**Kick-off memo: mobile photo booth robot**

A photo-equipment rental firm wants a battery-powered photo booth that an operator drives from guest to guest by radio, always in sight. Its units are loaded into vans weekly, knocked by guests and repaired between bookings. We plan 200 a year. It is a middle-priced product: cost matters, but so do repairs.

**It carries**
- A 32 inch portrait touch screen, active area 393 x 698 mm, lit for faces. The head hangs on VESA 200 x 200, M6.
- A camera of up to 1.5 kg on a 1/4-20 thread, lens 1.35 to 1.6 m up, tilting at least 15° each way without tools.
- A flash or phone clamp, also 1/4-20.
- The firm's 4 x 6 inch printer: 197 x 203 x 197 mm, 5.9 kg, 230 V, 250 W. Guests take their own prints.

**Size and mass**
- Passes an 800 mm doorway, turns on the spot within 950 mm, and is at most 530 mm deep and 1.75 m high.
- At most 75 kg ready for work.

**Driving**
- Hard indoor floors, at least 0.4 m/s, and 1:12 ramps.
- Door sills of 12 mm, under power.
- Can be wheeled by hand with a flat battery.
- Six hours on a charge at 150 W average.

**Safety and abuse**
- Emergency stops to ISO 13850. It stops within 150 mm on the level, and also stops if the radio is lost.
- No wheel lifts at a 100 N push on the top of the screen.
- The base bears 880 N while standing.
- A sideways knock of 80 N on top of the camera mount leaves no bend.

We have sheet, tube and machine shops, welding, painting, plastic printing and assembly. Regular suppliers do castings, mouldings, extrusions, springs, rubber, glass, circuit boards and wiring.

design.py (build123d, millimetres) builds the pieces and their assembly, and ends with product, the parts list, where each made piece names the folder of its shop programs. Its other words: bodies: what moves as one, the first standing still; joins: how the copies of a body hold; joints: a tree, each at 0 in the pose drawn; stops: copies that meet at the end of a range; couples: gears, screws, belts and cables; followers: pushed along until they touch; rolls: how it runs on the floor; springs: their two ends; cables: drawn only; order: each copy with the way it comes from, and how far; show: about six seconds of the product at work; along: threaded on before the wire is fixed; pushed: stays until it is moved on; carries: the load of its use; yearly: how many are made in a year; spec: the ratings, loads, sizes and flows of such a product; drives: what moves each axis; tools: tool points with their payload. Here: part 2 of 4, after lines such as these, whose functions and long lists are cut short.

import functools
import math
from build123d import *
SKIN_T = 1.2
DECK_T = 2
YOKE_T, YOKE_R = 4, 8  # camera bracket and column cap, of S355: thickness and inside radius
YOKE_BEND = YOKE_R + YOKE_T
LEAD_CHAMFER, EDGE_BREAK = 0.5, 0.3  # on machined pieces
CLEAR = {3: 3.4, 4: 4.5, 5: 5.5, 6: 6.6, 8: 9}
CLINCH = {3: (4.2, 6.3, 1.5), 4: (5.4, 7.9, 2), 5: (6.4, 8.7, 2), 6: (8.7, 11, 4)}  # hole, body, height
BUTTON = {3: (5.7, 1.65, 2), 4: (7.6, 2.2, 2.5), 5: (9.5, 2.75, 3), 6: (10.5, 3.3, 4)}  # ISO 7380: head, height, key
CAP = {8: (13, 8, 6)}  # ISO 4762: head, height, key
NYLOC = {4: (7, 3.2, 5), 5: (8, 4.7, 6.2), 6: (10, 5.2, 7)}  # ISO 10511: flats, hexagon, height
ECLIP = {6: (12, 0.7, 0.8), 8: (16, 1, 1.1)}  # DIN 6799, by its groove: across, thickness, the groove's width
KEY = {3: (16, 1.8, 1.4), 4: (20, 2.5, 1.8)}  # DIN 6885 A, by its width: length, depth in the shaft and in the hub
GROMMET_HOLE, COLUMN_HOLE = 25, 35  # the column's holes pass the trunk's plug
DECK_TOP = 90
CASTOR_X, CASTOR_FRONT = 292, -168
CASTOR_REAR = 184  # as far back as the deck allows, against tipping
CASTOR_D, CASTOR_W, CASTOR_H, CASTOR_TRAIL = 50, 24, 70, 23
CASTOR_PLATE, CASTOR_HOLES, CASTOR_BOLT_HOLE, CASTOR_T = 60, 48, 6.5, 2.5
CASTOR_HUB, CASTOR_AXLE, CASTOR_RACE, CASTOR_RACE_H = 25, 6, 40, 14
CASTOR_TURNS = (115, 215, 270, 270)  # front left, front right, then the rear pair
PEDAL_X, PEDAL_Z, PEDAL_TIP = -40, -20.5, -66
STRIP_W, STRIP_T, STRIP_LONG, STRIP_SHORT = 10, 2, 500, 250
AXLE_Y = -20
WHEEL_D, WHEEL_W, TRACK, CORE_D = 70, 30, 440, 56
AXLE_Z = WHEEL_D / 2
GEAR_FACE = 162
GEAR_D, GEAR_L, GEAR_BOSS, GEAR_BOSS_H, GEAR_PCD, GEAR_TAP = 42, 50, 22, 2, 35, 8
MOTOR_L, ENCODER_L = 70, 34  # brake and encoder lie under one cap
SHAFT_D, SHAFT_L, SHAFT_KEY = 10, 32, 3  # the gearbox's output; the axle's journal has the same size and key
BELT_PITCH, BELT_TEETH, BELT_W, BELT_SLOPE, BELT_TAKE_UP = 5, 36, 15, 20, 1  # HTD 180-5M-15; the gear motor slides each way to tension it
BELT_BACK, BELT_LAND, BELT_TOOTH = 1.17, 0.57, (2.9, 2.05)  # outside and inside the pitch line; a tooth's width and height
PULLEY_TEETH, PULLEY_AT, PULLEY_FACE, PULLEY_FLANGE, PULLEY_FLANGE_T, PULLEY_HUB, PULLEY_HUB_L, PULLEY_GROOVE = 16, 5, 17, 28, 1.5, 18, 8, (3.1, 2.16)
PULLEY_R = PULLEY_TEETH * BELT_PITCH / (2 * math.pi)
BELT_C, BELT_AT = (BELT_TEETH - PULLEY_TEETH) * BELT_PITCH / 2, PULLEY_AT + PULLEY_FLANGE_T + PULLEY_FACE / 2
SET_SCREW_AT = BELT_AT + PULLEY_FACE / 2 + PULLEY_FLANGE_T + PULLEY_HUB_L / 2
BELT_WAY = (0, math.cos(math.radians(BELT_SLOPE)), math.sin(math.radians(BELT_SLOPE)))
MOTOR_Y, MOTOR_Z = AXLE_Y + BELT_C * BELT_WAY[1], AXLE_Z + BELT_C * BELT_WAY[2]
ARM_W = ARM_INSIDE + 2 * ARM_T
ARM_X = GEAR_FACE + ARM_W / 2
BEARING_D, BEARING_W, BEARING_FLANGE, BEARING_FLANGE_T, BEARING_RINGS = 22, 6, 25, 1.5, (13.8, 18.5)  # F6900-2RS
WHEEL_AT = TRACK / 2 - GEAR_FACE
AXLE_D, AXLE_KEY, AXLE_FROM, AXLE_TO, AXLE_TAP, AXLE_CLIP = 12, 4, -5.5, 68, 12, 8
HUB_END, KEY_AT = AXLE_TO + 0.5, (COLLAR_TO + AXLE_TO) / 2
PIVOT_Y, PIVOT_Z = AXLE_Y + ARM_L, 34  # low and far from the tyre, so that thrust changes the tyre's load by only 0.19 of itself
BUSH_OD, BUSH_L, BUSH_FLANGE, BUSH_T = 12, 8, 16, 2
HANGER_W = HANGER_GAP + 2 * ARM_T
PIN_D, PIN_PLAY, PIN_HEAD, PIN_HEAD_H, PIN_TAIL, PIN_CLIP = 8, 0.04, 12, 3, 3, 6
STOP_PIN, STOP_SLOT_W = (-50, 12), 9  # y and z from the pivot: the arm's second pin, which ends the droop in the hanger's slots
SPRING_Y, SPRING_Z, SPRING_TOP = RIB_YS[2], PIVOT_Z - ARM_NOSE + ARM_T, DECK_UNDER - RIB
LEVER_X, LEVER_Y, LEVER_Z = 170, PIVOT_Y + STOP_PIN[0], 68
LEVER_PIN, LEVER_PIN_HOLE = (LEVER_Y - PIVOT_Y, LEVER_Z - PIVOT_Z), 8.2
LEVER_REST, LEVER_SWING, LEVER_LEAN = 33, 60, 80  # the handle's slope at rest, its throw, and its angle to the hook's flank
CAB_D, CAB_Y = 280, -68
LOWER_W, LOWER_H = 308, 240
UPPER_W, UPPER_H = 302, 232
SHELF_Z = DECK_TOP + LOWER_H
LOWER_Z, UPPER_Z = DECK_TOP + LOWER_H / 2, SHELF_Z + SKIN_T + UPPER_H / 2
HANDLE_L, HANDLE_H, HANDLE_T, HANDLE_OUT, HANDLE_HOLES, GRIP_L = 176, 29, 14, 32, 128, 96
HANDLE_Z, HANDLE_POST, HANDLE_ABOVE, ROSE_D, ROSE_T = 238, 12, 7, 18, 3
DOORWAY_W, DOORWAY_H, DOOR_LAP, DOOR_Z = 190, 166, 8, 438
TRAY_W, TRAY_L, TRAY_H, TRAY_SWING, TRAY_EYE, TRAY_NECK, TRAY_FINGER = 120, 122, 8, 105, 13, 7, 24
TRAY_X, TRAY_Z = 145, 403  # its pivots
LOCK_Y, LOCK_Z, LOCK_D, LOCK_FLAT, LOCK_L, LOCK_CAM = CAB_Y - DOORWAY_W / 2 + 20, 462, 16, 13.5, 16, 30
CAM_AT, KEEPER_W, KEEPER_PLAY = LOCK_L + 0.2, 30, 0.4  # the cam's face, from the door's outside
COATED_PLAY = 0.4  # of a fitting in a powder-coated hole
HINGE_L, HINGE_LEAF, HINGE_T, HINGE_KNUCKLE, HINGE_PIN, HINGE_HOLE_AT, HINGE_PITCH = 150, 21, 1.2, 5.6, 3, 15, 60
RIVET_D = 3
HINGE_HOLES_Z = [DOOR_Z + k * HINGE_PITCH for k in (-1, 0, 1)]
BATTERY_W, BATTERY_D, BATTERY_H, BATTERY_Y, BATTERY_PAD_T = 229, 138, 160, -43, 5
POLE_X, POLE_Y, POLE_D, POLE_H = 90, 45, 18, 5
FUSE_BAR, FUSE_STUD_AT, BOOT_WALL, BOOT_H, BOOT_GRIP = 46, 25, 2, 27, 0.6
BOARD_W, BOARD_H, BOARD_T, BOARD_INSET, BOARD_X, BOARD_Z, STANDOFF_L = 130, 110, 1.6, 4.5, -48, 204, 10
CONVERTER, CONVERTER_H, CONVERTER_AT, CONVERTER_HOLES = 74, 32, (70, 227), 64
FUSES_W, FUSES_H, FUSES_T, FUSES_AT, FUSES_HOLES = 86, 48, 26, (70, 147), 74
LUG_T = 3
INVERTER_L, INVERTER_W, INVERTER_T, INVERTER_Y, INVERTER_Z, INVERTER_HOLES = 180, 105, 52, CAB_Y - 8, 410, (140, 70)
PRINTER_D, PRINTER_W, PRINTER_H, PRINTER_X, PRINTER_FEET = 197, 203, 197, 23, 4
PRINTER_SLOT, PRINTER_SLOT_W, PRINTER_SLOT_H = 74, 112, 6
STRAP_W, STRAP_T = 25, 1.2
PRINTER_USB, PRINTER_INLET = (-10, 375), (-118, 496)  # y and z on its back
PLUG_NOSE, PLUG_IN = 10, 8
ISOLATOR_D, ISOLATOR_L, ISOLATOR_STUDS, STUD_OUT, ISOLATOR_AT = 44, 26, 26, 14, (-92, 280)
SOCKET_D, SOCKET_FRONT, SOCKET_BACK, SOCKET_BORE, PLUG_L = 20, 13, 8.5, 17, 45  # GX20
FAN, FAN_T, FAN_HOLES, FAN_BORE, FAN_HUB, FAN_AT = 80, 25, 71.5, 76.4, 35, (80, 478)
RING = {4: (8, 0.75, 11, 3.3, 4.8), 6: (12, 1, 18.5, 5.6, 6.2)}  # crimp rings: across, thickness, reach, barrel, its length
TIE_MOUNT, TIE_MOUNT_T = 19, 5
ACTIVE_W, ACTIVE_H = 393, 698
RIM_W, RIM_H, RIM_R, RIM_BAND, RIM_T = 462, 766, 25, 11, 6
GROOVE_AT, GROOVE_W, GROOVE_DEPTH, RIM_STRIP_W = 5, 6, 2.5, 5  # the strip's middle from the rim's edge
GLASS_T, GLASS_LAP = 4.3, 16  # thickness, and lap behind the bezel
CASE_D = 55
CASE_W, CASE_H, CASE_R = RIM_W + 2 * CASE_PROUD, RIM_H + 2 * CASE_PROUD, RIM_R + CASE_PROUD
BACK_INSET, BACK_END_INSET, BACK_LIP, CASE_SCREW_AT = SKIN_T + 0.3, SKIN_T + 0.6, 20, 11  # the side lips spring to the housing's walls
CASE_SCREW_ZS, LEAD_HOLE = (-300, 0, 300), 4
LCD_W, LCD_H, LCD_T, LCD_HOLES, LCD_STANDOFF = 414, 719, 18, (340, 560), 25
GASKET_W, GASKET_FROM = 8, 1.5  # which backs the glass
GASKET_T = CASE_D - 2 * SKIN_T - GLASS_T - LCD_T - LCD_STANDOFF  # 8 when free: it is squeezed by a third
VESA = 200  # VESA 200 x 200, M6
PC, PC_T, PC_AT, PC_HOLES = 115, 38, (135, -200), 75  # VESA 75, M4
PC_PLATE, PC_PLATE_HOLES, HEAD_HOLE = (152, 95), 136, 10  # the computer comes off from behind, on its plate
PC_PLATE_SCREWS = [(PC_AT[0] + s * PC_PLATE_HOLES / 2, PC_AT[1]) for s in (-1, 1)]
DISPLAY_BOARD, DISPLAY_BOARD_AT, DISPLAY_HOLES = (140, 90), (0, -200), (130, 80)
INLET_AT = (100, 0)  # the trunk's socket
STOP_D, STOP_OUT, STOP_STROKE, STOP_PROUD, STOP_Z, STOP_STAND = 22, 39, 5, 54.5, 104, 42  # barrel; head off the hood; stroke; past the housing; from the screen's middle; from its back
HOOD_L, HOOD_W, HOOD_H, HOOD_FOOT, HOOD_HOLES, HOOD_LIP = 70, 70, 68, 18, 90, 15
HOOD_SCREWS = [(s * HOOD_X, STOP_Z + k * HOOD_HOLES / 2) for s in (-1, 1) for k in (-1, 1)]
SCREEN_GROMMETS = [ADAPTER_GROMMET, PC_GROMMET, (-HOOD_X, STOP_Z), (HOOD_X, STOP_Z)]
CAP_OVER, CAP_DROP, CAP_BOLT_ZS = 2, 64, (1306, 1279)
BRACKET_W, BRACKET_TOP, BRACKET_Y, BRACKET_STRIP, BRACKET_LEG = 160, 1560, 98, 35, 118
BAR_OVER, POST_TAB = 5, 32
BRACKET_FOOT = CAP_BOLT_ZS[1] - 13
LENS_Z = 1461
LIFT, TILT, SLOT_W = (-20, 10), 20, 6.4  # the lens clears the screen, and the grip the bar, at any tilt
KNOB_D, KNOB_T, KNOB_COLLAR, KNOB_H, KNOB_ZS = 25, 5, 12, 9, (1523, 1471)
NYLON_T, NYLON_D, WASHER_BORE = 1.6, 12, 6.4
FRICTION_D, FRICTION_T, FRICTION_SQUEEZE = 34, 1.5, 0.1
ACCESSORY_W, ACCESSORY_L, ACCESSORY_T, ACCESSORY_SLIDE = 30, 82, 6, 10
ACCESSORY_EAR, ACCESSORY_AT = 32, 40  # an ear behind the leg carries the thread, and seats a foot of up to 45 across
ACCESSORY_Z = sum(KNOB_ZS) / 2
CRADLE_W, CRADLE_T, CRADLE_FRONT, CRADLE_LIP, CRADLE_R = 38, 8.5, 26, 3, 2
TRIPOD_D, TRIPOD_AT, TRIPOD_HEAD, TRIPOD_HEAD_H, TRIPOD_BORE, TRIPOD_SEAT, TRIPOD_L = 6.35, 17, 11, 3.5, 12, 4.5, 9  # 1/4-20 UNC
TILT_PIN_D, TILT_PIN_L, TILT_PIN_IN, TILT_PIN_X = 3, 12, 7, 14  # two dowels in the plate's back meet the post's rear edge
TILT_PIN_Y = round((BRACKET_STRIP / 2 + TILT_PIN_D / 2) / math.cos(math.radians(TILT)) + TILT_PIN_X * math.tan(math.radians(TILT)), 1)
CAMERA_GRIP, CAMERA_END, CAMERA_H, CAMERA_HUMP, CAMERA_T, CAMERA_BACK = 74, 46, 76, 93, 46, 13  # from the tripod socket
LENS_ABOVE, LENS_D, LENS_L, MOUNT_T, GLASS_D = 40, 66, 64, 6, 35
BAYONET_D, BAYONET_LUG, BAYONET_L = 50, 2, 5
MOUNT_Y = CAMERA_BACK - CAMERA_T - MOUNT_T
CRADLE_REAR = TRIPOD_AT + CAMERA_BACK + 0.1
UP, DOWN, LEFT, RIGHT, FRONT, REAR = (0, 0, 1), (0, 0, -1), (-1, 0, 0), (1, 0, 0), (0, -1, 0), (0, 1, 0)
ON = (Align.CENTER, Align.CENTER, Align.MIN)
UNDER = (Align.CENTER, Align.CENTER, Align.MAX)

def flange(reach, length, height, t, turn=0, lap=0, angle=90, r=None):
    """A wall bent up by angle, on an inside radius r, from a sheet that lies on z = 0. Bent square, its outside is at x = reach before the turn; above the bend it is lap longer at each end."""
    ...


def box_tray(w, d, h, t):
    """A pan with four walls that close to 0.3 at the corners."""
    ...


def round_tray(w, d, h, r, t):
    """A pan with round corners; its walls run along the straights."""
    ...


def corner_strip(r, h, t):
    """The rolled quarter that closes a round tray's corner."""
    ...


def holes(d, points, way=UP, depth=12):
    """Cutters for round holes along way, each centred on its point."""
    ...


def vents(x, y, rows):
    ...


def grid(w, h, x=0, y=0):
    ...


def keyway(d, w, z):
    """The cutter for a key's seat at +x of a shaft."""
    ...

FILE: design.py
# ---------------------------------------------------------------- screen

def make_screen_housing():
    with BuildPart() as housing:
        add(round_tray(CASE_W, CASE_H, CASE_D, CASE_R, SKIN_T))
        with BuildSketch():
            RectangleRounded(ACTIVE_W, ACTIVE_H, 1)
        extrude(amount=SKIN_T, mode=Mode.SUBTRACT)
        add(holes(CLEAR[4] + 0.5, [(s * CASE_W / 2, z, CASE_D - CASE_SCREW_AT) for s in (-1, 1) for z in CASE_SCREW_ZS], RIGHT), mode=Mode.SUBTRACT)
        add(holes(LEAD_HOLE, [(0, GROOVE_AT - RIM_H / 2)]), mode=Mode.SUBTRACT)  # the rim strip's lead, drilled after bending
    return housing.part


def make_screen_corner():
    return corner_strip(CASE_R, CASE_D, SKIN_T)


def make_screen_back():
    w = CASE_W - 2 * BACK_INSET
    with BuildPart() as back:
        add(round_tray(w, CASE_H - 2 * BACK_END_INSET, BACK_LIP, CASE_R - BACK_INSET, SKIN_T))
        add(holes(CLINCH[4][0], [(s * w / 2, z, CASE_SCREW_AT) for s in (-1, 1) for z in CASE_SCREW_ZS], RIGHT), mode=Mode.SUBTRACT)
        add(holes(CLINCH[6][0], grid(VESA, VESA)), mode=Mode.SUBTRACT)
        for d, points in ((CLEAR[4], grid(*LCD_HOLES)), (HEAD_HOLE, grid(PC_HOLES, PC_HOLES, *PC_AT)), (CLINCH[4][0], PC_PLATE_SCREWS + HOOD_SCREWS)):
            add(holes(d, points), mode=Mode.SUBTRACT)
        add(holes(CLINCH[3][0], grid(*DISPLAY_HOLES, *DISPLAY_BOARD_AT)), mode=Mode.SUBTRACT)
        add(holes(GROMMET_HOLE, SCREEN_GROMMETS) + holes(SOCKET_D + COATED_PLAY, [INLET_AT]), mode=Mode.SUBTRACT)
        for x, y in grid(200, 640):
            extrude(vents(x, y, 5), amount=SKIN_T, mode=Mode.SUBTRACT)
    return back.part


def make_computer_plate():
    with BuildPart() as plate:
        with BuildSketch():
            RectangleRounded(*PC_PLATE, 8)
        extrude(amount=DECK_T)
        add(holes(CLEAR[4], grid(PC_HOLES, PC_HOLES) + [(s * PC_PLATE_HOLES / 2, 0) for s in (-1, 1)]), mode=Mode.SUBTRACT)
    return plate.part


def make_stop_hood():
    """A pan on two feet, its outside on z = 0; the button sits in the wall at +x, whose lip closes the gap beside the screen."""
    t = DECK_T
    with BuildPart() as hood:
        add(box_tray(HOOD_L, HOOD_W, HOOD_H - 2 * t, t))
        with Locations(*[Plane((0, s * (HOOD_W / 2 - t), 0), x_dir=UP, z_dir=(0, s, 0)) for s in (-1, 1)]):
            add(flange(HOOD_H, HOOD_L - 2 * t - 0.4, HOOD_FOOT + t, t))
        feet = hood.edges().filter_by(Axis.Z).group_by(Axis.Y)
        fillet(feet[0] + feet[-1], 5)
        with Locations(Plane((HOOD_L / 2, 0, 0), x_dir=UP, z_dir=LEFT)):
            add(flange(HOOD_H, HOOD_W - 4 * t, HOOD_LIP, t))
        add(holes(CLEAR[4] + 1, [(0, s * HOOD_HOLES / 2, HOOD_H) for s in (-1, 1)]), mode=Mode.SUBTRACT)
        add(holes(STOP_D + COATED_PLAY, [(HOOD_L / 2, 0, HOOD_H - STOP_STAND)], RIGHT), mode=Mode.SUBTRACT)
    return hood.part


def rim_band(inset, width):
    """A band round the screen, its middle inset from the rim's edge."""
    with BuildSketch() as band:
        for edge, mode in ((inset - width / 2, Mode.ADD), (inset + width / 2, Mode.SUBTRACT)):
            RectangleRounded(RIM_W - 2 * edge, RIM_H - 2 * edge, RIM_R - edge, mode=mode)
    return band.sketch


def make_rim_diffuser():
    """Its face on z = 0; the light strip lies in the groove behind."""
    with BuildPart() as rim:
        extrude(rim_band(RIM_BAND / 2, RIM_BAND), amount=RIM_T)
        extrude(Plane.XY.offset(RIM_T) * rim_band(GROOVE_AT, GROOVE_W), amount=-GROOVE_DEPTH, mode=Mode.SUBTRACT)
    return rim.part


# ---------------------------------------------------------------- camera mount

def make_camera_post():
    """The bracket's long leg, at +x; its tab lies on z = 0, under the bar."""
    t, half, top = YOKE_T, BRACKET_W / 2, BRACKET_TOP - YOKE_T
    with BuildPart() as post:
        with Locations((half - YOKE_BEND, 0, 0)):
            Box(POST_TAB - YOKE_BEND, BRACKET_STRIP, t, align=(Align.MAX, Align.CENTER, Align.MIN))
        add(flange(half, BRACKET_STRIP, top - BRACKET_FOOT, t, r=YOKE_R))
        fillet(post.edges().filter_by(Axis.X).group_by(Axis.Z)[-1], 8)
        with BuildSketch(Plane.YZ.offset(half)):
            with Locations((0, top - LENS_Z - sum(LIFT) / 2)):
                SlotCenterToCenter(LIFT[1] - LIFT[0] + 6 - SLOT_W, SLOT_W, rotation=90)
        extrude(amount=-t, mode=Mode.SUBTRACT)
        add(holes(CLEAR[6], [(half, 0, top - z) for z in CAP_BOLT_ZS], RIGHT), mode=Mode.SUBTRACT)
    return post.part


def make_camera_bar():
    """The bracket's top, its face on z = 0, and the short leg at -x."""
    t, half = YOKE_T, BRACKET_W / 2
    with BuildPart() as bar:
        with Locations((YOKE_BEND - half, 0, 0)):
            Box(BRACKET_W - YOKE_BEND + BAR_OVER, BRACKET_STRIP, t, align=(Align.MIN, Align.CENTER, Align.MIN))
        add(flange(half, BRACKET_STRIP, BRACKET_LEG, t, 180, r=YOKE_R))
        fillet(bar.edges().filter_by(Axis.X).group_by(Axis.Z)[-1] + bar.edges().filter_by(Axis.Z).group_by(Axis.X)[-1], 8)
        with BuildSketch(Plane.YZ.offset(-half)):  # one slot for both knobs
            with Locations((0, BRACKET_TOP - ACCESSORY_Z)):
                SlotOverall(KNOB_ZS[0] - KNOB_ZS[1] + 2 * ACCESSORY_SLIDE + 6, SLOT_W, rotation=90)
        extrude(amount=t, mode=Mode.SUBTRACT)
    return bar.part


def make_accessory_plate():
    with BuildPart() as plate:
        with BuildSketch() as outline:
            Rectangle(ACCESSORY_L, ACCESSORY_W)
            Rectangle(ACCESSORY_EAR, ACCESSORY_AT + ACCESSORY_EAR / 2, align=(Align.CENTER, Align.MIN))
            fillet(outline.vertices(), 6)
        extrude(amount=ACCESSORY_T)
        add(holes(6, [(z - ACCESSORY_Z, 0) for z in KNOB_ZS], depth=3 * ACCESSORY_T), mode=Mode.SUBTRACT)  # M6
        add(holes(TRIPOD_D, [(0, ACCESSORY_AT)], depth=3 * ACCESSORY_T), mode=Mode.SUBTRACT)  # 1/4-20 UNC right through (ISO 1222), for a flash shoe or a phone clamp
    return plate.part


def make_friction_washer():
    with BuildPart() as washer:
        Cylinder(FRICTION_D / 2, FRICTION_T, align=ON)
        Hole(WASHER_BORE / 2)
    return washer.part


def make_camera_plate():
    """About the knob's thread; the lip at the rear keeps the camera from turning on its screw."""
    with BuildPart() as plate:
        with BuildSketch():
            with Locations((0, -CRADLE_FRONT)):
                RectangleRounded(CRADLE_W, CRADLE_FRONT + CRADLE_REAR + CRADLE_LIP, CRADLE_R, align=(Align.CENTER, Align.MIN))
        extrude(amount=CRADLE_T + CRADLE_LIP)
        with Locations((0, CRADLE_REAR, CRADLE_T)):
            Box(2 * CRADLE_W, 100, CRADLE_LIP, align=(Align.CENTER, Align.MAX, Align.MIN), mode=Mode.SUBTRACT)
        Hole(6 / 2)  # M6
        with Locations((0, TRIPOD_AT)):
            Hole(CLEAR[6] / 2)
            Hole(TRIPOD_BORE / 2, CRADLE_T - TRIPOD_SEAT)
        with Locations((-TILT_PIN_X, TILT_PIN_Y), (TILT_PIN_X, TILT_PIN_Y)):
            Hole(TILT_PIN_D / 2)  # reamed P7
    return plate.part


# ---------------------------------------------------------------- bought: fasteners and small parts

def ring(outer, inner, h, z=0):
    with BuildPart() as part:
        with BuildSketch(Plane.XY.offset(z)):
            Circle(outer / 2)
            Circle(inner / 2, mode=Mode.SUBTRACT)
        extrude(amount=h)
    return part.part


def hexagon(flats, bore, h, z=0):
    with BuildPart() as part:
        with BuildSketch(Plane.XY.offset(z)):
            RegularPolygon(flats / 2, 6, major_radius=False)
            if bore:
                Circle(bore / 2, mode=Mode.SUBTRACT)
        extrude(amount=h)
    return part.part


@functools.cache
def make_button_screw(d, length):
    head, h, key = BUTTON[d]
    with BuildPart() as screw:
        with BuildSketch(Plane.XZ):
            with BuildLine():
                Polyline((0.2 * head, h), (0, h), (0, -length), (0.39 * d, -length), (d / 2, 0.11 * d - length), (d / 2, 0), (head / 2, 0), (head / 2, 0.15 * h))
                RadiusArc((head / 2, 0.15 * h), (0.2 * head, h), -0.6 * head)
            make_face()
        revolve(axis=Axis.Z)
        add(hexagon(key, 0, h, 0.4 * h), mode=Mode.SUBTRACT)
    return screw.part


@functools.cache
def make_cap_screw(d, length):
    head, h, key = CAP[d]
    with BuildPart() as screw:
        Cylinder(head / 2, h, align=ON)
        Cylinder(d / 2, length, align=UNDER)
        chamfer(screw.edges().group_by(Axis.Z)[0] + screw.edges().group_by(Axis.Z)[-1], 0.09 * d)
        add(hexagon(key, 0, h, 0.45 * h), mode=Mode.SUBTRACT)
    return screw.part


@functools.cache
def make_clinch_nut(d):
    shank, body, h = CLINCH[d]
    with BuildPart() as nut:
        add(ring(body, d, h))
        add(ring(shank, d, 0.9, -0.9))
    return nut.part


def make_lock_nut(d):
    flats, h, tall = NYLOC[d]
    with BuildPart() as nut:
        add(hexagon(flats, d, h))
        add(ring(0.9 * flats, d, tall - h, h))
    return nut.part


def make_terminal_bolt():
    with BuildPart() as bolt:
        Cylinder(6 / 2, 10, align=UNDER)
        chamfer(bolt.edges().group_by(Axis.Z)[0], 0.6)
        add(hexagon(10, 0, 4))
    return bolt.part


def make_stud(d, length):
    with BuildPart() as stud:
        Cylinder(d / 2, length, align=ON)
        chamfer(stud.edges().group_by(Axis.Z)[-1], 0.11 * d)
    return stud.part


def make_set_screw():
    with BuildPart() as screw:
        Cylinder(4 / 2, 4, align=UNDER)
        chamfer(screw.edges().group_by(Axis.Z)[0], 0.45)
        add(hexagon(2, 0, 1.5, -1.5), mode=Mode.SUBTRACT)
    return screw.part


def make_ring_terminal(d):
    """The wire leaves toward +x."""
    across, t, reach, barrel, barrel_l = RING[d]
    with BuildPart() as terminal:
        with BuildSketch():
            Circle(across / 2)
            Rectangle(reach - barrel_l + 0.6, 0.85 * barrel, align=(Align.MIN, Align.CENTER))
            Circle(d / 2 + 0.2, mode=Mode.SUBTRACT)
        extrude(amount=t)
        with BuildSketch(Plane.YZ.offset(reach)):
            with Locations((0, barrel / 2)):
                Circle(barrel / 2)
                Circle(barrel / 2 - t, mode=Mode.SUBTRACT)
        extrude(amount=-barrel_l)
    return terminal.part


def make_tie_mount():
    with BuildPart() as mount:
        add(block(TIE_MOUNT, TIE_MOUNT, 2, 1.5))
        Box(10, 10, TIE_MOUNT_T, align=ON)
        with Locations((0, 0, 2)):
            Box(TIE_MOUNT, 5, 1.8, align=ON, mode=Mode.SUBTRACT)  # the tie's slot
    return mount.part


def make_rod(d, length):
    with BuildPart() as rod:
        Cylinder(d / 2, length, align=UNDER)
        chamfer(rod.edges().group_by(Axis.Z)[0], 0.1 * d)
    return rod.part


def make_dowel():
    with BuildPart() as dowel:
        Cylinder(TILT_PIN_D / 2, TILT_PIN_L, align=ON)
        chamfer(dowel.edges().filter_by(GeomType.CIRCLE), EDGE_BREAK)
    return dowel.part


def make_rivet(grip):
    with BuildPart() as rivet:
        Cylinder(RIVET_D / 2, grip, align=UNDER)
        with Locations(Location((0, 0, 0)), Location((0, 0, -grip), (180, 0, 0))):
            Cone(2.6, 1.2, 1.6, align=ON)
    return rivet.part


def make_grommet(hole, t):
    """The panel lies from z = 0 down to -t; the lip behind it is tapered, to be pushed through."""
    r = hole / 2
    with BuildPart() as grommet:
        with BuildSketch(Plane.XZ) as section:
            Polygon((r - 2.5, 2), (r - 2.5, -t - 3), (r - 0.5, -t - 3), (r + 0.8, -t - 0.5), (r + 0.8, -t), (r, -t), (r, 0), (r + 2.5, 0), (r + 2.5, 2), align=None)
            fillet(section.vertices().group_by(Axis.Y)[-1], 0.8)
        revolve(axis=Axis.Z)
    return grommet.part


def make_bush():
    with BuildPart() as bush:
        add(ring(BUSH_OD, PIN_D, BUSH_L - BUSH_T, BUSH_T - BUSH_L))
        chamfer(bush.edges().group_by(Axis.Z)[0], 0.4)
        add(ring(BUSH_FLANGE, PIN_D, BUSH_T))
    return bush.part


def make_e_clip(d):
    across, t, _ = ECLIP[d]
    with BuildPart() as clip:
        add(ring(across, d, t))
        Box(across, 0.88 * d, 2 * t, align=(Align.MIN, Align.CENTER, Align.CENTER), mode=Mode.SUBTRACT)
    return clip.part


def make_key(w):
    with BuildPart() as key:
        with BuildSketch():
            SlotOverall(KEY[w][0], w)
        extrude(amount=w)
        chamfer(key.edges().group_by(Axis.Z)[0] + key.edges().group_by(Axis.Z)[-1], 0.2)
    return key.part


def make_lcd_standoff():
    with BuildPart() as standoff:
        with BuildSketch():
            RegularPolygon(7 / 2, 6, major_radius=False, rotation=30)
        extrude(amount=LCD_STANDOFF)
        Cylinder(4 / 2, 8, align=UNDER)
        with Locations((0, 0, LCD_STANDOFF)):
            Hole(4 / 2, 8)
    return standoff.part


def make_knob(stud):
    with BuildPart() as knob:
        with BuildSketch(Plane.XY.offset(KNOB_H - KNOB_T)):
            Circle(KNOB_D / 2)
            with PolarLocations(KNOB_D / 2 + 0.6, 12):
                Circle(1.6, mode=Mode.SUBTRACT)
        extrude(amount=KNOB_T)
        Cylinder(KNOB_COLLAR / 2, KNOB_H, align=ON)
        Cylinder(6 / 2, stud, align=UNDER)
        chamfer(knob.edges().group_by(Axis.Z)[0], 0.6)
    return knob.part


def make_tripod_screw():
    with BuildPart() as screw:
        Cylinder(TRIPOD_HEAD / 2, TRIPOD_HEAD_H, align=ON)
        Cylinder(TRIPOD_D / 2, TRIPOD_L, align=UNDER)
        chamfer(screw.edges().group_by(Axis.Z)[0], 0.6)
        add(hexagon(4, 0, TRIPOD_HEAD_H, 1), mode=Mode.SUBTRACT)
    return screw.part


# ---------------------------------------------------------------- bought: running gear

def make_castor_plate():
    """The plate's top on z = 0; the wheel trails at -x."""
    neck = CASTOR_T + CASTOR_RACE_H + CASTOR_T + 0.2
    with BuildPart() as plate:
        with BuildSketch():
            RectangleRounded(CASTOR_PLATE, CASTOR_PLATE, 5)
        extrude(amount=-CASTOR_T)
        add(holes(CASTOR_BOLT_HOLE, grid(CASTOR_HOLES, CASTOR_HOLES)), mode=Mode.SUBTRACT)
        with Locations((0, 0, -CASTOR_T)):  # upper ball race
            Cone(0.46 * CASTOR_RACE, 0.36 * CASTOR_RACE, 0.48 * CASTOR_RACE_H, align=UNDER)
        Cylinder(4, neck, align=UNDER)  # king pin, riveted under the fork
        with Locations((0, 0, -neck)):
            Cone(3.6, 5.8, 1.8, align=UNDER)
    return plate.part


def castor_fork(brake):
    top, axle, wide = -CASTOR_T - CASTOR_RACE_H, (-CASTOR_TRAIL, CASTOR_D / 2 - CASTOR_H), CASTOR_HUB + 2 * CASTOR_T
    with BuildPart() as fork:
        with BuildSketch(Plane.YZ):  # a crown and two legs
            with Locations((0, top - CASTOR_H)):
                RectangleRounded(wide, 2 * CASTOR_H, 2.5 * CASTOR_T)
                RectangleRounded(CASTOR_HUB, 2 * CASTOR_H - 2 * CASTOR_T, 1.5 * CASTOR_T, mode=Mode.SUBTRACT)
        extrude(amount=CASTOR_D, both=True)
        with BuildSketch(Plane.XZ) as outline:
            nose, ear = CASTOR_RACE / 2, [(PEDAL_X - 6, top), (PEDAL_X - 6, top - 10)] if brake else [(-CASTOR_RACE / 2, top)]
            Polygon(*ear, (axle[0] - 9, axle[1] - 8), (axle[0] + 5, axle[1] - 8), (nose, top - 6), (nose, top), align=None)
            fillet(outline.vertices().group_by(Axis.Y)[0], 6)
        extrude(amount=CASTOR_D, both=True, mode=Mode.INTERSECT)
        if brake:
            with Locations((-CASTOR_RACE / 2 - CASTOR_D / 2, 0, top)):  # the crown is open above the pedal
                Box(CASTOR_D, CASTOR_HUB, 6 * CASTOR_T, mode=Mode.SUBTRACT)
            add(holes(5, [(PEDAL_X, 0, PEDAL_Z)], REAR, wide + 2))
        with Locations((0, 0, top)):  # lower ball race
            Cone(CASTOR_RACE / 2, 0.46 * CASTOR_RACE, CASTOR_RACE_H / 2, align=ON)
            Cylinder(4.1, 3 * CASTOR_RACE_H, mode=Mode.SUBTRACT)
        add(holes(CASTOR_AXLE, [(axle[0], 0, axle[1])], REAR, wide + 9))
        with Locations(*[Plane((axle[0], s * wide / 2, axle[1]), x_dir=RIGHT, z_dir=(0, s, 0)) for s in (-1, 1)]):
            add(hexagon(10, 0, 4))  # bolt head and nut
    return fork.part


def make_castor_wheel():
    with BuildPart() as wheel:
        with Locations(Location((-CASTOR_TRAIL, 0, CASTOR_D / 2 - CASTOR_H), (90, 0, 0))):
            Cylinder(CASTOR_D / 2, CASTOR_W)
            fillet(wheel.edges().filter_by(GeomType.CIRCLE), 3)
            with Locations((0, 0, -CASTOR_W / 2), (0, 0, CASTOR_W / 2)):
                Cylinder(0.34 * CASTOR_D, 6, mode=Mode.SUBTRACT)
            Cylinder(7.5, CASTOR_HUB - 0.4)
            Cylinder(CASTOR_AXLE / 2 + 0.1, 2 * CASTOR_HUB, mode=Mode.SUBTRACT)
    return wheel.part


def make_castor_pedal():
    with BuildPart() as pedal:
        with BuildSketch(Plane.XZ):
            with Locations((PEDAL_X, PEDAL_Z)):
                Circle(4)
            Polygon((PEDAL_X, PEDAL_Z + 3), (PEDAL_TIP, PEDAL_Z - 4), (PEDAL_TIP, PEDAL_Z - 6.5), (PEDAL_X, PEDAL_Z - 2), align=None)
            with Locations(*[(PEDAL_X + k * (PEDAL_TIP - PEDAL_X), PEDAL_Z + 2.6 - 7 * k) for k in (0.4, 0.65, 0.9)]):
                Circle(1.4)  # tread ribs
        extrude(amount=CASTOR_HUB / 2 - 0.4, both=True)
        add(holes(5.2, [(PEDAL_X, 0, PEDAL_Z)], REAR, CASTOR_HUB), mode=Mode.SUBTRACT)
    return pedal.part


def make_gearbox():
    """Its face on z = 0 about the output."""
    with BuildPart() as case:
        Cylinder(GEAR_D / 2, GEAR_L, align=UNDER)
        Cylinder(GEAR_BOSS / 2, GEAR_BOSS_H, align=ON)
        chamfer(case.edges().group_by(Axis.Z)[-1], LEAD_CHAMFER)
        Hole(SHAFT_D / 2 + 0.05, 20)
        with PolarLocations(GEAR_PCD / 2, 4, 45):
            Hole(4 / 2, GEAR_TAP)  # M4
    return case.part


def make_gear_output():
    with BuildPart() as output:
        with Locations((0, 0, SHAFT_L)):
            Cylinder(SHAFT_D / 2, SHAFT_L + 19.9, align=UNDER)
        chamfer(output.edges().group_by(Axis.Z)[-1], LEAD_CHAMFER)
        add(keyway(SHAFT_D, SHAFT_KEY, BELT_AT), mode=Mode.SUBTRACT)
    return output.part


def keyed_bore(d, w):
    """H7, with a DIN 6885 keyway at +x."""
    with BuildSketch() as bore:
        Circle(d / 2)
        Rectangle(d / 2 + KEY[w][2], w, align=(Align.MIN, Align.CENTER))
    return bore.sketch


def make_pulley():
    """In its place along the shaft, the hub outboard."""
    tip, (width, depth), start = PULLEY_R - BELT_LAND, PULLEY_GROOVE, PULLEY_AT + PULLEY_FLANGE_T
    with BuildPart() as pulley:
        with BuildSketch(Plane.XY.offset(start)):
            Circle(tip)
            with PolarLocations(tip, PULLEY_TEETH):
                SlotOverall(2 * depth, width, mode=Mode.SUBTRACT)
        extrude(amount=PULLEY_FACE)
        with Locations((0, 0, PULLEY_AT), (0, 0, start + PULLEY_FACE)):
            Cylinder(PULLEY_FLANGE / 2, PULLEY_FLANGE_T, align=ON)
        with Locations((0, 0, SET_SCREW_AT)):
            Cylinder(PULLEY_HUB / 2, PULLEY_HUB_L)
        extrude(keyed_bore(SHAFT_D, SHAFT_KEY), amount=ARM_W, mode=Mode.SUBTRACT)
        add(holes(4, [(-PULLEY_HUB / 2, 0, SET_SCREW_AT)], RIGHT), mode=Mode.SUBTRACT)  # M4
    return pulley.part


def make_belt():
    """Round the axle's pulley at the origin and the gear motor's on +x."""
    land, (width, height) = PULLEY_R - BELT_LAND, BELT_TOOTH
    half_turn = [Location((0, 0), 90 + k * 360 / PULLEY_TEETH) for k in range(PULLEY_TEETH // 2)]
    run = [Location((k * BELT_PITCH, 0), 270) for k in range((BELT_TEETH - PULLEY_TEETH) // 2)]
    with BuildPart() as belt:
        with BuildSketch(Plane.XY.offset(BELT_AT)):
            with Locations((BELT_C / 2, 0)):
                SlotCenterToCenter(BELT_C, 2 * (PULLEY_R + BELT_BACK))
                SlotCenterToCenter(BELT_C, 2 * land, mode=Mode.SUBTRACT)
            with Locations(Location((0, 0)), Location((BELT_C, 0), 180)):
                with Locations(*[at * Location((land - height, 0)) for at in half_turn + run]):
                    RectangleRounded(height + width / 2, width, 0.48 * width, align=(Align.MIN, Align.CENTER))
        extrude(amount=BELT_W / 2, both=True)
    return belt.part


def make_bearing_inner():
    """Its flange's seat is z = 0, and the flange lies above."""
    return ring(BEARING_RINGS[0], SHAFT_D, BEARING_W, BEARING_FLANGE_T - BEARING_W)


def make_bearing_outer():
    low = BEARING_FLANGE_T - BEARING_W
    with BuildPart() as outer:
        add(ring(BEARING_D, BEARING_RINGS[1], BEARING_W, low))
        chamfer(outer.edges().group_by(Axis.Z)[0], EDGE_BREAK)
        add(ring(BEARING_FLANGE, BEARING_D, BEARING_FLANGE_T))
        add(ring(BEARING_RINGS[1], BEARING_RINGS[0] + 0.1, BEARING_W - 0.8, low + 0.4))  # balls and seals
    return outer.part


def make_motor():
    with BuildPart() as motor:
        with Locations((0, 0, -GEAR_L)):
            Cylinder(GEAR_D / 2 - 0.5, MOTOR_L, align=UNDER)
        fillet(motor.edges().group_by(Axis.Z)[0], 2)
    return motor.part


def make_encoder():
    """The cap over brake and encoder; its keyed plugs are at +x."""
    with BuildPart() as encoder:
        with Locations((0, 0, -GEAR_L - MOTOR_L)):
            Cylinder(GEAR_D / 2 - 3, ENCODER_L, align=UNDER)
        fillet(encoder.edges().group_by(Axis.Z)[0], 3)
        with Locations((GEAR_D / 2 - 2, 0, -GEAR_L - MOTOR_L - ENCODER_L / 2)):
            Box(8, 12, 22)
    return encoder.part


def make_wheel_core():
    with BuildPart() as core:
        with Locations((0, 0, WHEEL_AT)):
            Cylinder(CORE_D / 2, WHEEL_W)
        for z in (WHEEL_AT - WHEEL_W / 2, WHEEL_AT + 4):
            add(ring(CORE_D - 8, 24, WHEEL_W / 2 - 4, z), mode=Mode.SUBTRACT)
        with Locations((0, 0, HUB_END)):
            Cylinder(13, WHEEL_W, align=ON, mode=Mode.SUBTRACT)
        extrude(keyed_bore(AXLE_D, AXLE_KEY), amount=WHEEL_AT + WHEEL_W, mode=Mode.SUBTRACT)
    return core.part


def make_tyre():
    with BuildPart() as tyre:
        add(ring(WHEEL_D, CORE_D, WHEEL_W, WHEEL_AT - WHEEL_W / 2))
        fillet(tyre.edges().filter_by(GeomType.CIRCLE).group_by(SortBy.RADIUS)[-1], 5)
    return tyre.part


# ---------------------------------------------------------------- bought: cabinet fittings and electrics

def block(w, d, h, r):
    with BuildPart() as part:
        with BuildSketch():
            RectangleRounded(w, d, r)
        extrude(amount=h)
    return part.part


def make_light_strip(length):
    with BuildPart() as strip:
        Box(length, STRIP_W, STRIP_T, align=ON)
    return strip.part


def make_handle_frame():
    """Two cast ends on posts, joined by the bar inside the grip; the panel is z = 0."""
    with BuildPart() as frame:
        with BuildSketch(Plane.XY.offset(HANDLE_OUT - HANDLE_T)) as ends:
            with Locations((0, HANDLE_ABOVE)):
                Rectangle(HANDLE_L, HANDLE_H, align=(Align.CENTER, Align.MAX))
            fillet(ends.vertices().group_by(Axis.Y)[0], HANDLE_H - 4)
            Rectangle(GRIP_L, 4 * HANDLE_H, mode=Mode.SUBTRACT)
        extrude(amount=HANDLE_T)
        fillet(frame.edges().group_by(Axis.Z)[-1], 1.5)
        with Locations((0, HANDLE_ABOVE - HANDLE_H / 2, HANDLE_OUT - HANDLE_T / 2)):
            Box(GRIP_L, HANDLE_H - 10, HANDLE_T - 8)
        with GridLocations(HANDLE_HOLES, 0, 2, 1):
            Cylinder(HANDLE_POST / 2, HANDLE_OUT - HANDLE_T, align=ON)
            Cone(ROSE_D / 2, ROSE_D / 2 - 1, ROSE_T, align=ON)
            Hole(5 / 2, 12)  # M5
    return frame.part

def make_handle_grip():
    with BuildPart() as grip:
        with BuildSketch(Plane.YZ):
            with Locations((HANDLE_ABOVE - HANDLE_H / 2, HANDLE_OUT - HANDLE_T / 2)):
                RectangleRounded(HANDLE_H - 1, HANDLE_T - 1, 3)
                Rectangle(HANDLE_H - 10, HANDLE_T - 8, mode=Mode.SUBTRACT)
        extrude(amount=GRIP_L / 2, both=True)
    return grip.part


def hinge_leaf(side, lift, knuckles):
    """The pin runs along y; the leaf lies toward side * x, lift above z = 0."""
    step, axis = HINGE_L / 5, SKIN_T + HINGE_KNUCKLE / 2
    with BuildPart() as leaf:
        with Locations((side * (HINGE_LEAF + HINGE_KNUCKLE / 2 + 0.3) / 2, 0, lift)):
            Box(HINGE_LEAF - HINGE_KNUCKLE / 2 - 0.3, HINGE_L, HINGE_T, align=ON)
        for k in knuckles:
            add(holes(HINGE_KNUCKLE, [(0, k * step, axis)], REAR, step - 0.4))
            with Locations((side * HINGE_KNUCKLE / 4, k * step, lift)):
                Box(HINGE_KNUCKLE / 2 + 1, step - 0.4, 2 * SKIN_T + 0.4 - lift, align=ON)
        if lift:
            add(holes(HINGE_PIN + 0.1, [(0, 0, axis)], REAR, HINGE_L), mode=Mode.SUBTRACT)
        else:
            add(holes(HINGE_PIN, [(0, 0, axis)], REAR, HINGE_L - 0.4))
        add(holes(RIVET_D + 0.2, [(side * HINGE_HOLE_AT, z - DOOR_Z) for z in HINGE_HOLES_Z]), mode=Mode.SUBTRACT)
    return leaf.part


def make_lock_barrel():
    with BuildPart() as barrel:
        Cylinder(LOCK_D / 2, LOCK_L, align=UNDER)
        Box(LOCK_D, LOCK_FLAT, 2 * LOCK_L, mode=Mode.INTERSECT)
        Cylinder(19 / 2, 2, align=ON)
        chamfer(barrel.edges().group_by(Axis.Z)[-1], 0.8)
        Hole(11.1 / 2)
    return barrel.part


def make_lock_plug():
    with BuildPart() as plug:
        with Locations((0, 0, 2)):
            Cylinder(11 / 2, LOCK_L + 2.2, align=UNDER)
            Box(2.3, 6.8, 24, mode=Mode.SUBTRACT)  # keyway
        with Locations((0, 0, -CAM_AT)):  # the cam's square
            Box(7, 7, 1.9, align=UNDER)
        add(holes(4, [(0, 0, -LOCK_L)], depth=11), mode=Mode.SUBTRACT)  # M4
    return plug.part


def make_lock_cam():
    with BuildPart() as cam:
        with BuildSketch(Plane.XY.offset(-CAM_AT)):
            with Locations((LOCK_CAM / 2 - 3.25, 0)):
                RectangleRounded(LOCK_CAM + 6.5, 13, 5)
            Rectangle(7.1, 7.1, mode=Mode.SUBTRACT)
        extrude(amount=-2)
    return cam.part


def make_battery():
    with BuildPart() as battery:
        add(block(BATTERY_W, BATTERY_D, BATTERY_H, 6))
        fillet(battery.edges().group_by(Axis.Z)[-1], 2)
        with Locations((-POLE_X, POLE_Y, BATTERY_H), (POLE_X, POLE_Y, BATTERY_H)):
            Cylinder(POLE_D / 2, POLE_H, align=ON)
            with Locations((0, 0, POLE_H)):
                Hole(6 / 2, 12)  # M6 terminals
    return battery.part


def make_terminal_fuse():
    with BuildPart() as fuse:
        with Locations((FUSE_BAR / 2 - POLE_D / 2, 0)):
            add(block(FUSE_BAR, POLE_D, 2, 4))
        with Locations((FUSE_STUD_AT, 0, 2)):
            add(block(20, POLE_D, 10, 2))
            Cylinder(3, 16, align=ON)
        Hole(CLEAR[6] / 2)
    return fuse.part


def make_plus_boot():
    """Over the plus pole, the fuse and its stud; it grips the fuse's bar, and the leads leave toward +y."""
    with BuildPart() as boot:
        with Locations((FUSE_BAR / 2 - POLE_D / 2, 0)):
            add(block(FUSE_BAR + 2 * BOOT_WALL, POLE_D + 2 * BOOT_WALL, BOOT_H, 4 + BOOT_WALL))
            fillet(boot.edges().group_by(Axis.Z)[-1], BOOT_WALL)
            add(block(FUSE_BAR, POLE_D - BOOT_GRIP, BOOT_H - BOOT_WALL, 4), mode=Mode.SUBTRACT)
        with Locations((FUSE_STUD_AT, POLE_D / 2, BOOT_H - BOOT_WALL)):
            Box(14, 4 * BOOT_WALL, 9, align=UNDER, mode=Mode.SUBTRACT)
    return boot.part


def make_minus_boot():
    """It grips the pole, and the leads leave toward +y."""
    inside = POLE_D + 8
    with BuildPart() as boot:
        add(block(inside + 2 * BOOT_WALL, inside + 2 * BOOT_WALL, BOOT_H, 6))
        fillet(boot.edges().group_by(Axis.Z)[-1], BOOT_WALL)
        Hole((POLE_D - BOOT_GRIP) / 2, POLE_H)
        with Locations((0, 0, POLE_H)):
            add(block(inside, inside, BOOT_H - POLE_H - BOOT_WALL, 4), mode=Mode.SUBTRACT)
            Box(inside - 6, inside, 16, align=(Align.CENTER, Align.MIN, Align.MIN), mode=Mode.SUBTRACT)
    return boot.part


def make_converter():
    with BuildPart() as converter:
        add(block(CONVERTER, CONVERTER, LUG_T, 4))
        Box(CONVERTER_HOLES - 12, CONVERTER, CONVERTER_H, align=ON)
        with Locations((0, 0, CONVERTER_H)):
            with GridLocations(7, 0, 7, 1):
                Box(4, CONVERTER, 16, mode=Mode.SUBTRACT)  # fins
        with GridLocations(CONVERTER_HOLES, 0, 2, 1):
            Hole(CLEAR[4] / 2)
    return converter.part


def make_fuse_block():
    with BuildPart() as fuses:
        add(block(FUSES_W, FUSES_H, LUG_T, 4))
        add(block(FUSES_HOLES - 12, FUSES_H, FUSES_T - 10, 2))
        with GridLocations(10, 0, 6, 1):
            Box(5, 19, FUSES_T, align=ON)  # blade fuses
        with GridLocations(FUSES_HOLES, 0, 2, 1):
            Hole(CLEAR[4] / 2)
    return fuses.part


def make_inverter():
    with BuildPart() as inverter:
        with BuildSketch(Plane.YZ):
            RectangleRounded(INVERTER_W, INVERTER_T, 5, align=(Align.CENTER, Align.MIN))
            with Locations((0, INVERTER_T)):
                with GridLocations(9, 0, 10, 1):
                    Rectangle(4, 5, mode=Mode.SUBTRACT)  # ribs
        extrude(amount=INVERTER_L / 2, both=True)
        add(holes(12, [(INVERTER_L / 2, s * 25, INVERTER_T / 2) for s in (-1, 1)], RIGHT, 16))  # battery terminals
        with Locations((-INVERTER_L / 2, 0, INVERTER_T / 2)):
            Box(6, 44, 44)  # mains socket
        add(holes(PLUG_NOSE, [(-INVERTER_L / 2 - 3, 0, INVERTER_T / 2)], RIGHT, 2 * PLUG_IN), mode=Mode.SUBTRACT)
        add(holes(4, grid(*INVERTER_HOLES), depth=16), mode=Mode.SUBTRACT)  # M4
    return inverter.part


def make_printer():
    """Prints leave toward +x."""
    with BuildPart() as printer:
        with Locations((0, 0, PRINTER_FEET)):
            add(block(PRINTER_D, PRINTER_W, PRINTER_H - PRINTER_FEET, 12))
        fillet(printer.edges().group_by(Axis.Z)[-1], 8)
        with GridLocations(PRINTER_D - 44, PRINTER_W - 44, 2, 2):
            Cylinder(10, PRINTER_FEET, align=ON)
        with Locations((PRINTER_D / 2, 0, PRINTER_SLOT)):
            Box(30, PRINTER_SLOT_W, PRINTER_SLOT_H, mode=Mode.SUBTRACT)
        with Locations((PRINTER_D / 2, 0, 125)):
            Box(4, 150, 70, mode=Mode.SUBTRACT)  # the paper flap
        add(holes(PLUG_NOSE, [(-PRINTER_D / 2, y - CAB_Y, z - SHELF_Z - SKIN_T) for y, z in (PRINTER_USB, PRINTER_INLET)], RIGHT, 2 * PLUG_IN), mode=Mode.SUBTRACT)
    return printer.part


def make_angled_plug(w, length, h):
    """Its socket's face is z = 0, and the lead leaves toward +x."""
    with BuildPart() as plug:
        with BuildSketch():
            with Locations((length / 2 - w / 2, 0)):
                SlotOverall(length, w)
        extrude(amount=h)
        fillet(plug.edges().group_by(Axis.Z)[-1], 3)
        Cylinder(PLUG_NOSE / 2, PLUG_IN - 0.5, align=UNDER)
    return plug.part


def make_printer_strap():
    """A loop over the printer and under the shelf, about the printer's foot."""
    with BuildPart() as strap:
        with BuildSketch(Plane.YZ):
            for grow, mode in ((STRAP_T, Mode.ADD), (0, Mode.SUBTRACT)):
                with Locations((0, -SKIN_T - grow)):
                    RectangleRounded(PRINTER_W + 2 * grow, PRINTER_H + SKIN_T + 2 * grow, 1 + grow, align=(Align.CENTER, Align.MIN), mode=mode)
        extrude(amount=STRAP_W / 2, both=True)
        with Locations((0, -40, PRINTER_H)):
            Box(STRAP_W + 6, 38, 9, align=ON)  # cam buckle
    return strap.part


def make_stop_body():
    with BuildPart() as body:
        Cylinder(29.5 / 2, 11, align=ON)
        fillet(body.edges().group_by(Axis.Z)[-1], 1.2)
        Cylinder(STOP_D / 2, 13, align=UNDER)
        with Locations((0, 0, 11)):
            Hole(18.3 / 2, 6)
    return body.part


def make_stop_head():
    with BuildPart() as head:
        with Locations((0, 0, 20)):
            Cylinder(40 / 2, STOP_OUT - 20, align=ON)
        fillet(head.edges().group_by(Axis.Z)[-1], 9.5)
        with Locations((0, 0, 10)):
            Cylinder(18 / 2, 10, align=ON)
    return head.part


def make_stop_nut():
    with BuildPart() as nut:
        add(ring(29, STOP_D, 6, -DECK_T - 6))
        with PolarLocations(29 / 2, 12):
            Cylinder(1.45, 20, mode=Mode.SUBTRACT)
    return nut.part


def make_stop_contacts():
    with BuildPart() as contacts:
        with Locations((0, 0, -19)):
            add(block(29.5, 29.5, 6, 2))
            with GridLocations(10, 0, 2, 1):
                Box(9.7, 38, 28, align=UNDER)
    return contacts.part


def make_isolator_body():
    with BuildPart() as body:
        Cylinder(ISOLATOR_D / 2 + 5, 6, align=ON)
        Cylinder(ISOLATOR_D / 2, ISOLATOR_L, align=UNDER)
        with Locations((0, 0, -ISOLATOR_L)):
            with GridLocations(ISOLATOR_STUDS, 0, 2, 1):
                Cylinder(6 / 2, STUD_OUT, align=UNDER)  # M6 studs
            Box(2, ISOLATOR_D - 4, STUD_OUT + 1, align=UNDER)  # the barrier between them
        with Locations((0, 0, 6)):
            Hole(12.2 / 2, 10)
        with Locations((0, 0, -4)):
            Cylinder(15.2 / 2, 2.2, align=ON, mode=Mode.SUBTRACT)
    return body.part


def make_isolator_knob():
    with BuildPart() as knob:
        with Locations((0, 0, -3.9)):
            Cylinder(12 / 2, 12, align=ON)
            Cylinder(15 / 2, 2, align=ON)  # keeps it in the body
        with Locations((0, 0, 6.2)):
            Cylinder(26 / 2, 4, align=ON)
            add(block(8, 38, 17, 3))
    return knob.part


def make_isolator_nut():
    with BuildPart() as nut:
        add(ring(ISOLATOR_D + 10, ISOLATOR_D, 6, -SKIN_T - 6))
        with PolarLocations(ISOLATOR_D / 2 + 5, 12):
            Cylinder(2, 20, mode=Mode.SUBTRACT)
    return nut.part


def socket_shell():
    """A round panel socket with the slot for its plug's key; the panel's inside is z = 0."""
    with BuildPart() as socket:
        with Locations((0, 0, -SOCKET_BACK)):
            Cylinder(SOCKET_D / 2, SOCKET_BACK + SOCKET_FRONT, align=ON)
        chamfer(socket.edges().group_by(Axis.Z)[-1], 0.4)
        Cylinder(SOCKET_D / 2 + 2, 2.5, align=UNDER)
        with Locations((0, 0, 1)):
            Cylinder(SOCKET_BORE / 2, SOCKET_FRONT, align=ON, mode=Mode.SUBTRACT)
            Box(2.2, SOCKET_BORE / 2 + 0.6, SOCKET_FRONT, align=(Align.CENTER, Align.MIN, Align.MIN), mode=Mode.SUBTRACT)
    return socket.part


def make_charge_socket():
    with BuildPart() as socket:
        add(socket_shell())
        with PolarLocations(5.5, 3, 30):
            with Locations((0, 0, -SOCKET_BACK - 5)):
                Cylinder(1.25, SOCKET_BACK + SOCKET_FRONT + 3, align=ON)
    return socket.part


def make_usb_socket():
    with BuildPart() as socket:
        add(socket_shell())
        Cylinder(SOCKET_BORE / 2 + 1, SOCKET_FRONT - 1, align=ON)
        with Locations((0, 0, 3)):
            Box(12.5, 5.1, SOCKET_FRONT, align=ON, mode=Mode.SUBTRACT)
    return socket.part


def make_round_plug():
    """In its socket's place, with its ring screwed home; its contacts are left out"""
    with BuildPart() as plug:
        with BuildSketch(Plane.XZ):
            nose, thread, top = SOCKET_BORE / 2 - 0.15, SOCKET_D / 2, PLUG_L + 1
            Polygon((0, 1), (nose, 1), (nose, SOCKET_FRONT), (thread, SOCKET_FRONT), (thread, 4.5), (thread + 1.75, 4.5), (thread + 1.75, SOCKET_FRONT + 3), (thread + 0.5, SOCKET_FRONT + 3),
                    (thread + 0.5, top - 14), (7, top - 8), (7, top), (0, top), align=None)
        revolve(axis=Axis.Z)
    return plug.part


def make_receiver():
    """Held by its aerial socket; the panel's inside is z = 0."""
    with BuildPart() as receiver:
        with Locations((0, 0, -16)):
            add(block(46, 28, 16, 3))
        Cylinder(6.35 / 2, 11, align=ON)
    return receiver.part


def make_aerial():
    with BuildPart() as aerial:
        Cylinder(5, 22, align=ON)
        add(holes(8, [(0, 22, 17)], REAR, 44))
        with Locations((0, 44, 17)):
            Sphere(3.9)
        Hole(6.35 / 2, 7)
    return aerial.part


def make_fan_frame():
    with BuildPart() as frame:
        with Locations((0, 0, 0), (0, 0, FAN_T - 4)):
            add(block(FAN, FAN, 4, 3.5))
        Cylinder(FAN / 2 - 0.2, FAN_T, align=ON)
        with GridLocations(FAN_HOLES, FAN_HOLES, 2, 2):
            Cylinder(4, FAN_T, align=ON)  # closed corners, which the screws clamp through
        Hole(FAN_BORE / 2, FAN_T)
        Cylinder(FAN_HUB / 2, 3, align=ON)
        with PolarLocations(0, 2, angular_range=180):
            Box(FAN_BORE + 1, 4, 3, align=ON)
        add(holes(4.3, grid(FAN_HOLES, FAN_HOLES), depth=2 * FAN_T), mode=Mode.SUBTRACT)
    return frame.part


def make_fan_rotor():
    with BuildPart() as rotor:
        with Locations((0, 0, 14)):
            with PolarLocations(26, 7):
                Box(22, 22, 1.2, rotation=(45, 0, 0))
            Cylinder(FAN_BORE / 2 - 1, FAN_T, mode=Mode.INTERSECT)
            Cylinder(FAN_HUB / 2, 21.6)
    return rotor.part


# ---------------------------------------------------------------- bought: screen and camera

def make_lcd():
    """Its back on z = 0, the picture toward +z."""
    with BuildPart() as lcd:
        add(block(LCD_W, LCD_H, LCD_T, 2))
        add(holes(4, grid(*LCD_HOLES), depth=20), mode=Mode.SUBTRACT)  # M4
    return lcd.part


def make_touch_glass():
    return block(ACTIVE_W + 2 * GLASS_LAP, ACTIVE_H + 2 * GLASS_LAP, GLASS_T, 3)


def make_glass_gasket():
    with BuildPart() as gasket:
        with BuildSketch():
            for out, mode in ((GASKET_FROM + GASKET_W, Mode.ADD), (GASKET_FROM, Mode.SUBTRACT)):
                Rectangle(ACTIVE_W + 2 * out, ACTIVE_H + 2 * out, mode=mode)
        extrude(amount=GASKET_T)
    return gasket.part


def make_rim_strip():
    with BuildPart() as strip:
        extrude(rim_band(GROOVE_AT, RIM_STRIP_W), amount=STRIP_T)
    return strip.part


def make_display_board():
    with BuildPart() as board:
        Box(*DISPLAY_BOARD, BOARD_T, align=ON)
        add(holes(3.2, grid(*DISPLAY_HOLES)), mode=Mode.SUBTRACT)
        with Locations((0, 0, BOARD_T)):
            Box(28, 28, 9, align=ON)  # scaler under its heat sink
            with Locations((0, DISPLAY_BOARD[1] / 2 - 6)):
                with GridLocations(26, 0, 4, 1):
                    Box(15, 12, 7, align=ON)  # 12 V, backlight, HDMI, touch USB
            with Locations((0, 5 - DISPLAY_BOARD[1] / 2)):
                Box(40, 6, 5, align=ON)  # LVDS
    return board.part


def make_computer():
    with BuildPart() as computer:
        add(block(PC, PC, PC_T, 10))
        fillet(computer.edges().group_by(Axis.Z)[-1], 3)
        with Locations((0, PC / 2, PC_T / 2)):
            with GridLocations(18, 0, 5, 1):
                Box(13, 4, 7, mode=Mode.SUBTRACT)  # sockets
        add(holes(4, grid(PC_HOLES, PC_HOLES), depth=16), mode=Mode.SUBTRACT)  # M4
    return computer.part


def make_camera_body():
    """Upright, about its tripod socket, the lens toward -y and the grip at -x."""
    front, middle = CAMERA_BACK - CAMERA_T, CAMERA_BACK - CAMERA_T / 2
    with BuildPart() as body:
        with BuildSketch(Plane.XZ.offset(-CAMERA_BACK)) as outline:
            Polygon((-CAMERA_GRIP, 0), (CAMERA_END, 0), (CAMERA_END, CAMERA_H - 2), (0, CAMERA_H + 4), (-CAMERA_GRIP, CAMERA_H - 4), align=None)
            fillet(outline.vertices().filter_by(lambda v: v.Y > 0), 16)
            fillet(outline.vertices().group_by(Axis.Y)[0], 6)
        extrude(amount=CAMERA_T)
        fillet(body.faces().sort_by(Axis.Y)[0].edges() + body.faces().sort_by(Axis.Y)[-1].edges(), 4)
        with BuildPart(mode=Mode.PRIVATE) as grip:
            with BuildSketch(Plane.XY.offset(1)):
                with Locations((17 - CAMERA_GRIP, front - 2)):
                    RectangleRounded(31, 42, 14)
            extrude(amount=CAMERA_H - 12)
            fillet(grip.edges().group_by(Axis.Z)[-1], 10)
            fillet(grip.edges().group_by(Axis.Z)[0], 3)
        add(grip.part)
        for z, w, d, y in ((CAMERA_H - 10, 62, 56, -7), (CAMERA_HUMP - 3, 34, 44, -6)):  # prism and flash housing
            with BuildSketch(Plane.XY.offset(z)):
                with Locations((0, middle + y)):
                    RectangleRounded(w, d, 9)
        loft()
        with Locations((0, middle + 5, CAMERA_HUMP - 3)):
            Box(20, 18, 3, align=ON)  # hot shoe
            with Locations((0, 0, 1)):
                Box(14, 18, 3, align=ON, mode=Mode.SUBTRACT)
        with Locations((-40, middle, CAMERA_H - 6)):
            Cylinder(10, 12, align=ON)  # mode dial
        with Locations((17 - CAMERA_GRIP, front - 9, CAMERA_H - 14)):
            Cylinder(4.5, 5, align=ON)  # shutter button
        with Locations((-CAMERA_GRIP, middle, 52), (CAMERA_END, middle, 52)):
            Box(6, 12, 5)  # strap lugs
        with Locations(Plane((0, MOUNT_Y, LENS_ABOVE), x_dir=RIGHT, z_dir=REAR)):
            Cylinder(LENS_D / 2 + 3, MOUNT_T + 4, align=ON)
            Cylinder(LENS_D / 2, LENS_L, align=UNDER, mode=Mode.SUBTRACT)
            Cylinder(BAYONET_D / 2, BAYONET_L, align=ON, mode=Mode.SUBTRACT)
            with Locations((0, 0, BAYONET_L)):
                Cylinder(BAYONET_D / 2 + BAYONET_LUG, BAYONET_LUG, align=UNDER, mode=Mode.SUBTRACT)
        with Locations((8, CAMERA_BACK, 36)):
            Box(72, 4, 50)  # monitor
        with Locations((0, CAMERA_BACK, CAMERA_H + 1)):
            Box(30, 14, 18)  # eyecup
        Hole(TRIPOD_D / 2, 6)
    return body.part


def make_lens():
    r, glass = LENS_D / 2, GLASS_D / 2
    with BuildPart() as lens:
        with BuildSketch(Plane.XZ):  # mount, zoom ring, focus ring, filter thread and the stepped front
            Polygon((0, 0), (r - 2, 0), (r - 2, 12), (r, 14), (r, 42), (r - 1.5, 43), (r - 1.5, 48), (r - 0.5, 49), (r - 0.5, 57), (r - 2.5, 58), (r - 2.5, LENS_L),
                    (r - 4, LENS_L), (r - 4, LENS_L - 3), (21, LENS_L - 3), (glass, LENS_L - 6), (glass + 1, LENS_L - 6), (glass + 1, LENS_L - 7), (0, LENS_L - 7), align=None)
        revolve(axis=Axis.Z)
        Cylinder(BAYONET_D / 2, BAYONET_L, align=UNDER)
        with Locations((0, 0, -BAYONET_L)):
            Cylinder(BAYONET_D / 2 + BAYONET_LUG, BAYONET_LUG, align=ON)
    return lens.part


def make_lens_glass():
    with BuildPart() as glass:
        with BuildSketch(Plane.XZ):
            with BuildLine():
                Polyline((0, LENS_L - 2), (0, LENS_L - 7), (GLASS_D / 2 + 1, LENS_L - 7), (GLASS_D / 2 + 1, LENS_L - 6), (GLASS_D / 2, LENS_L - 6))
                TangentArc((0, LENS_L - 2), (GLASS_D / 2, LENS_L - 6), tangent=(1, 0))
            make_face()
        revolve(axis=Axis.Z)
    return glass.part


# ---------------------------------------------------------------- places

def seat(point, way, x_dir=None):
    """The place of a piece whose z points along way."""
    return Plane(point, x_dir=x_dir or (RIGHT if way[0] == 0 else UP), z_dir=way).location


def seats(points, z, way):
    return [seat((*p, z), way) for p in points]


def wall(point, inward):
    """The place of an upright panel, its y up and its z pointing inward."""
    return Plane(point, x_dir=Vector(UP).cross(Vector(inward)), z_dir=inward).location


def flat(point):
    """The place of a pan that lies face up."""
    return Location(point, (0, 180, 0))


def outside(panel, points, z=0):
    return [panel * Location((*p, z), (0, 180, 0)) for p in points]


def inside(panel, points, z=SKIN_T):
    return [panel * Location((*p, z)) for p in points]


def corners(tray, w, h, r, t):
    return [tray * Location((s * (w / 2 - r), k * (h / 2 - r), t), (0, 0, turn)) for s, k, turn in ((1, 1, 0), (-1, 1, 90), (-1, -1, 180), (1, -1, 270))]


def axle_at(side, z=0):
    return seat((side * (GEAR_FACE + z), AXLE_Y, AXLE_Z), (side, 0, 0), BELT_WAY)


def motor_at(side, z=0, x_dir=FRONT):
    return seat((side * (GEAR_FACE + z), MOTOR_Y, MOTOR_Z), (side, 0, 0), x_dir)


def key_at(d, w, z):
    return seat((d / 2 - KEY[w][1], 0, z), RIGHT)


def tray_pivot(side, out, way=1):
    """On a pivot of the tray, out from its ear's outer face."""
    return seat((TRAY_X, CAB_Y + side * (TRAY_W / 2 + out), TRAY_Z), (0, side * way, 0))


def pivot_at(side, out, way=1, at=(0, 0)):
    return seat((side * (ARM_X + out), PIVOT_Y + at[0], PIVOT_Z + at[1]), (side * way, 0, 0))


SIDES = (-1, 1)
DECK_AT = flat((0, 0, DECK_TOP))
CASTORS = [(s * CASTOR_X, y) for y in (CASTOR_FRONT, CASTOR_REAR) for s in SIDES]
FORKS = [Location((*p, CASTOR_H), (0, 0, turn)) for p, turn in zip(CASTORS, CASTOR_TURNS)]
CASTOR_BOLTS = [p for at in CASTORS for p in grid(CASTOR_HOLES, CASTOR_HOLES, *at)]
PINS = [pivot_at(s, -HANGER_W / 2, -1, at) for s in SIDES for at in (LEVER_PIN, (0, 0), STOP_PIN)]
PULLEYS = [at for s in SIDES for at in (motor_at(s, 0, BELT_WAY), axle_at(s))]
BEARINGS = [at for s in SIDES for at in (axle_at(s) * Rot(180, 0, 0), axle_at(s, ARM_W))]
SPRING_SEATS = [(s * ARM_X, SPRING_Y) for s in SIDES]
LEVERS = [wall((s * LEVER_X, LEVER_Y, LEVER_Z), RIGHT) * Rot(0, 0, LEVER_REST - LEVER_LEAN) for s in SIDES]
TIERS = ((LOWER_W, LOWER_Z), (UPPER_W, UPPER_Z))
LOWER_SIDES, UPPER_SIDES = ([wall((s * w / 2, CAB_Y, z), (-s, 0, 0)) for s in SIDES] for w, z in TIERS)
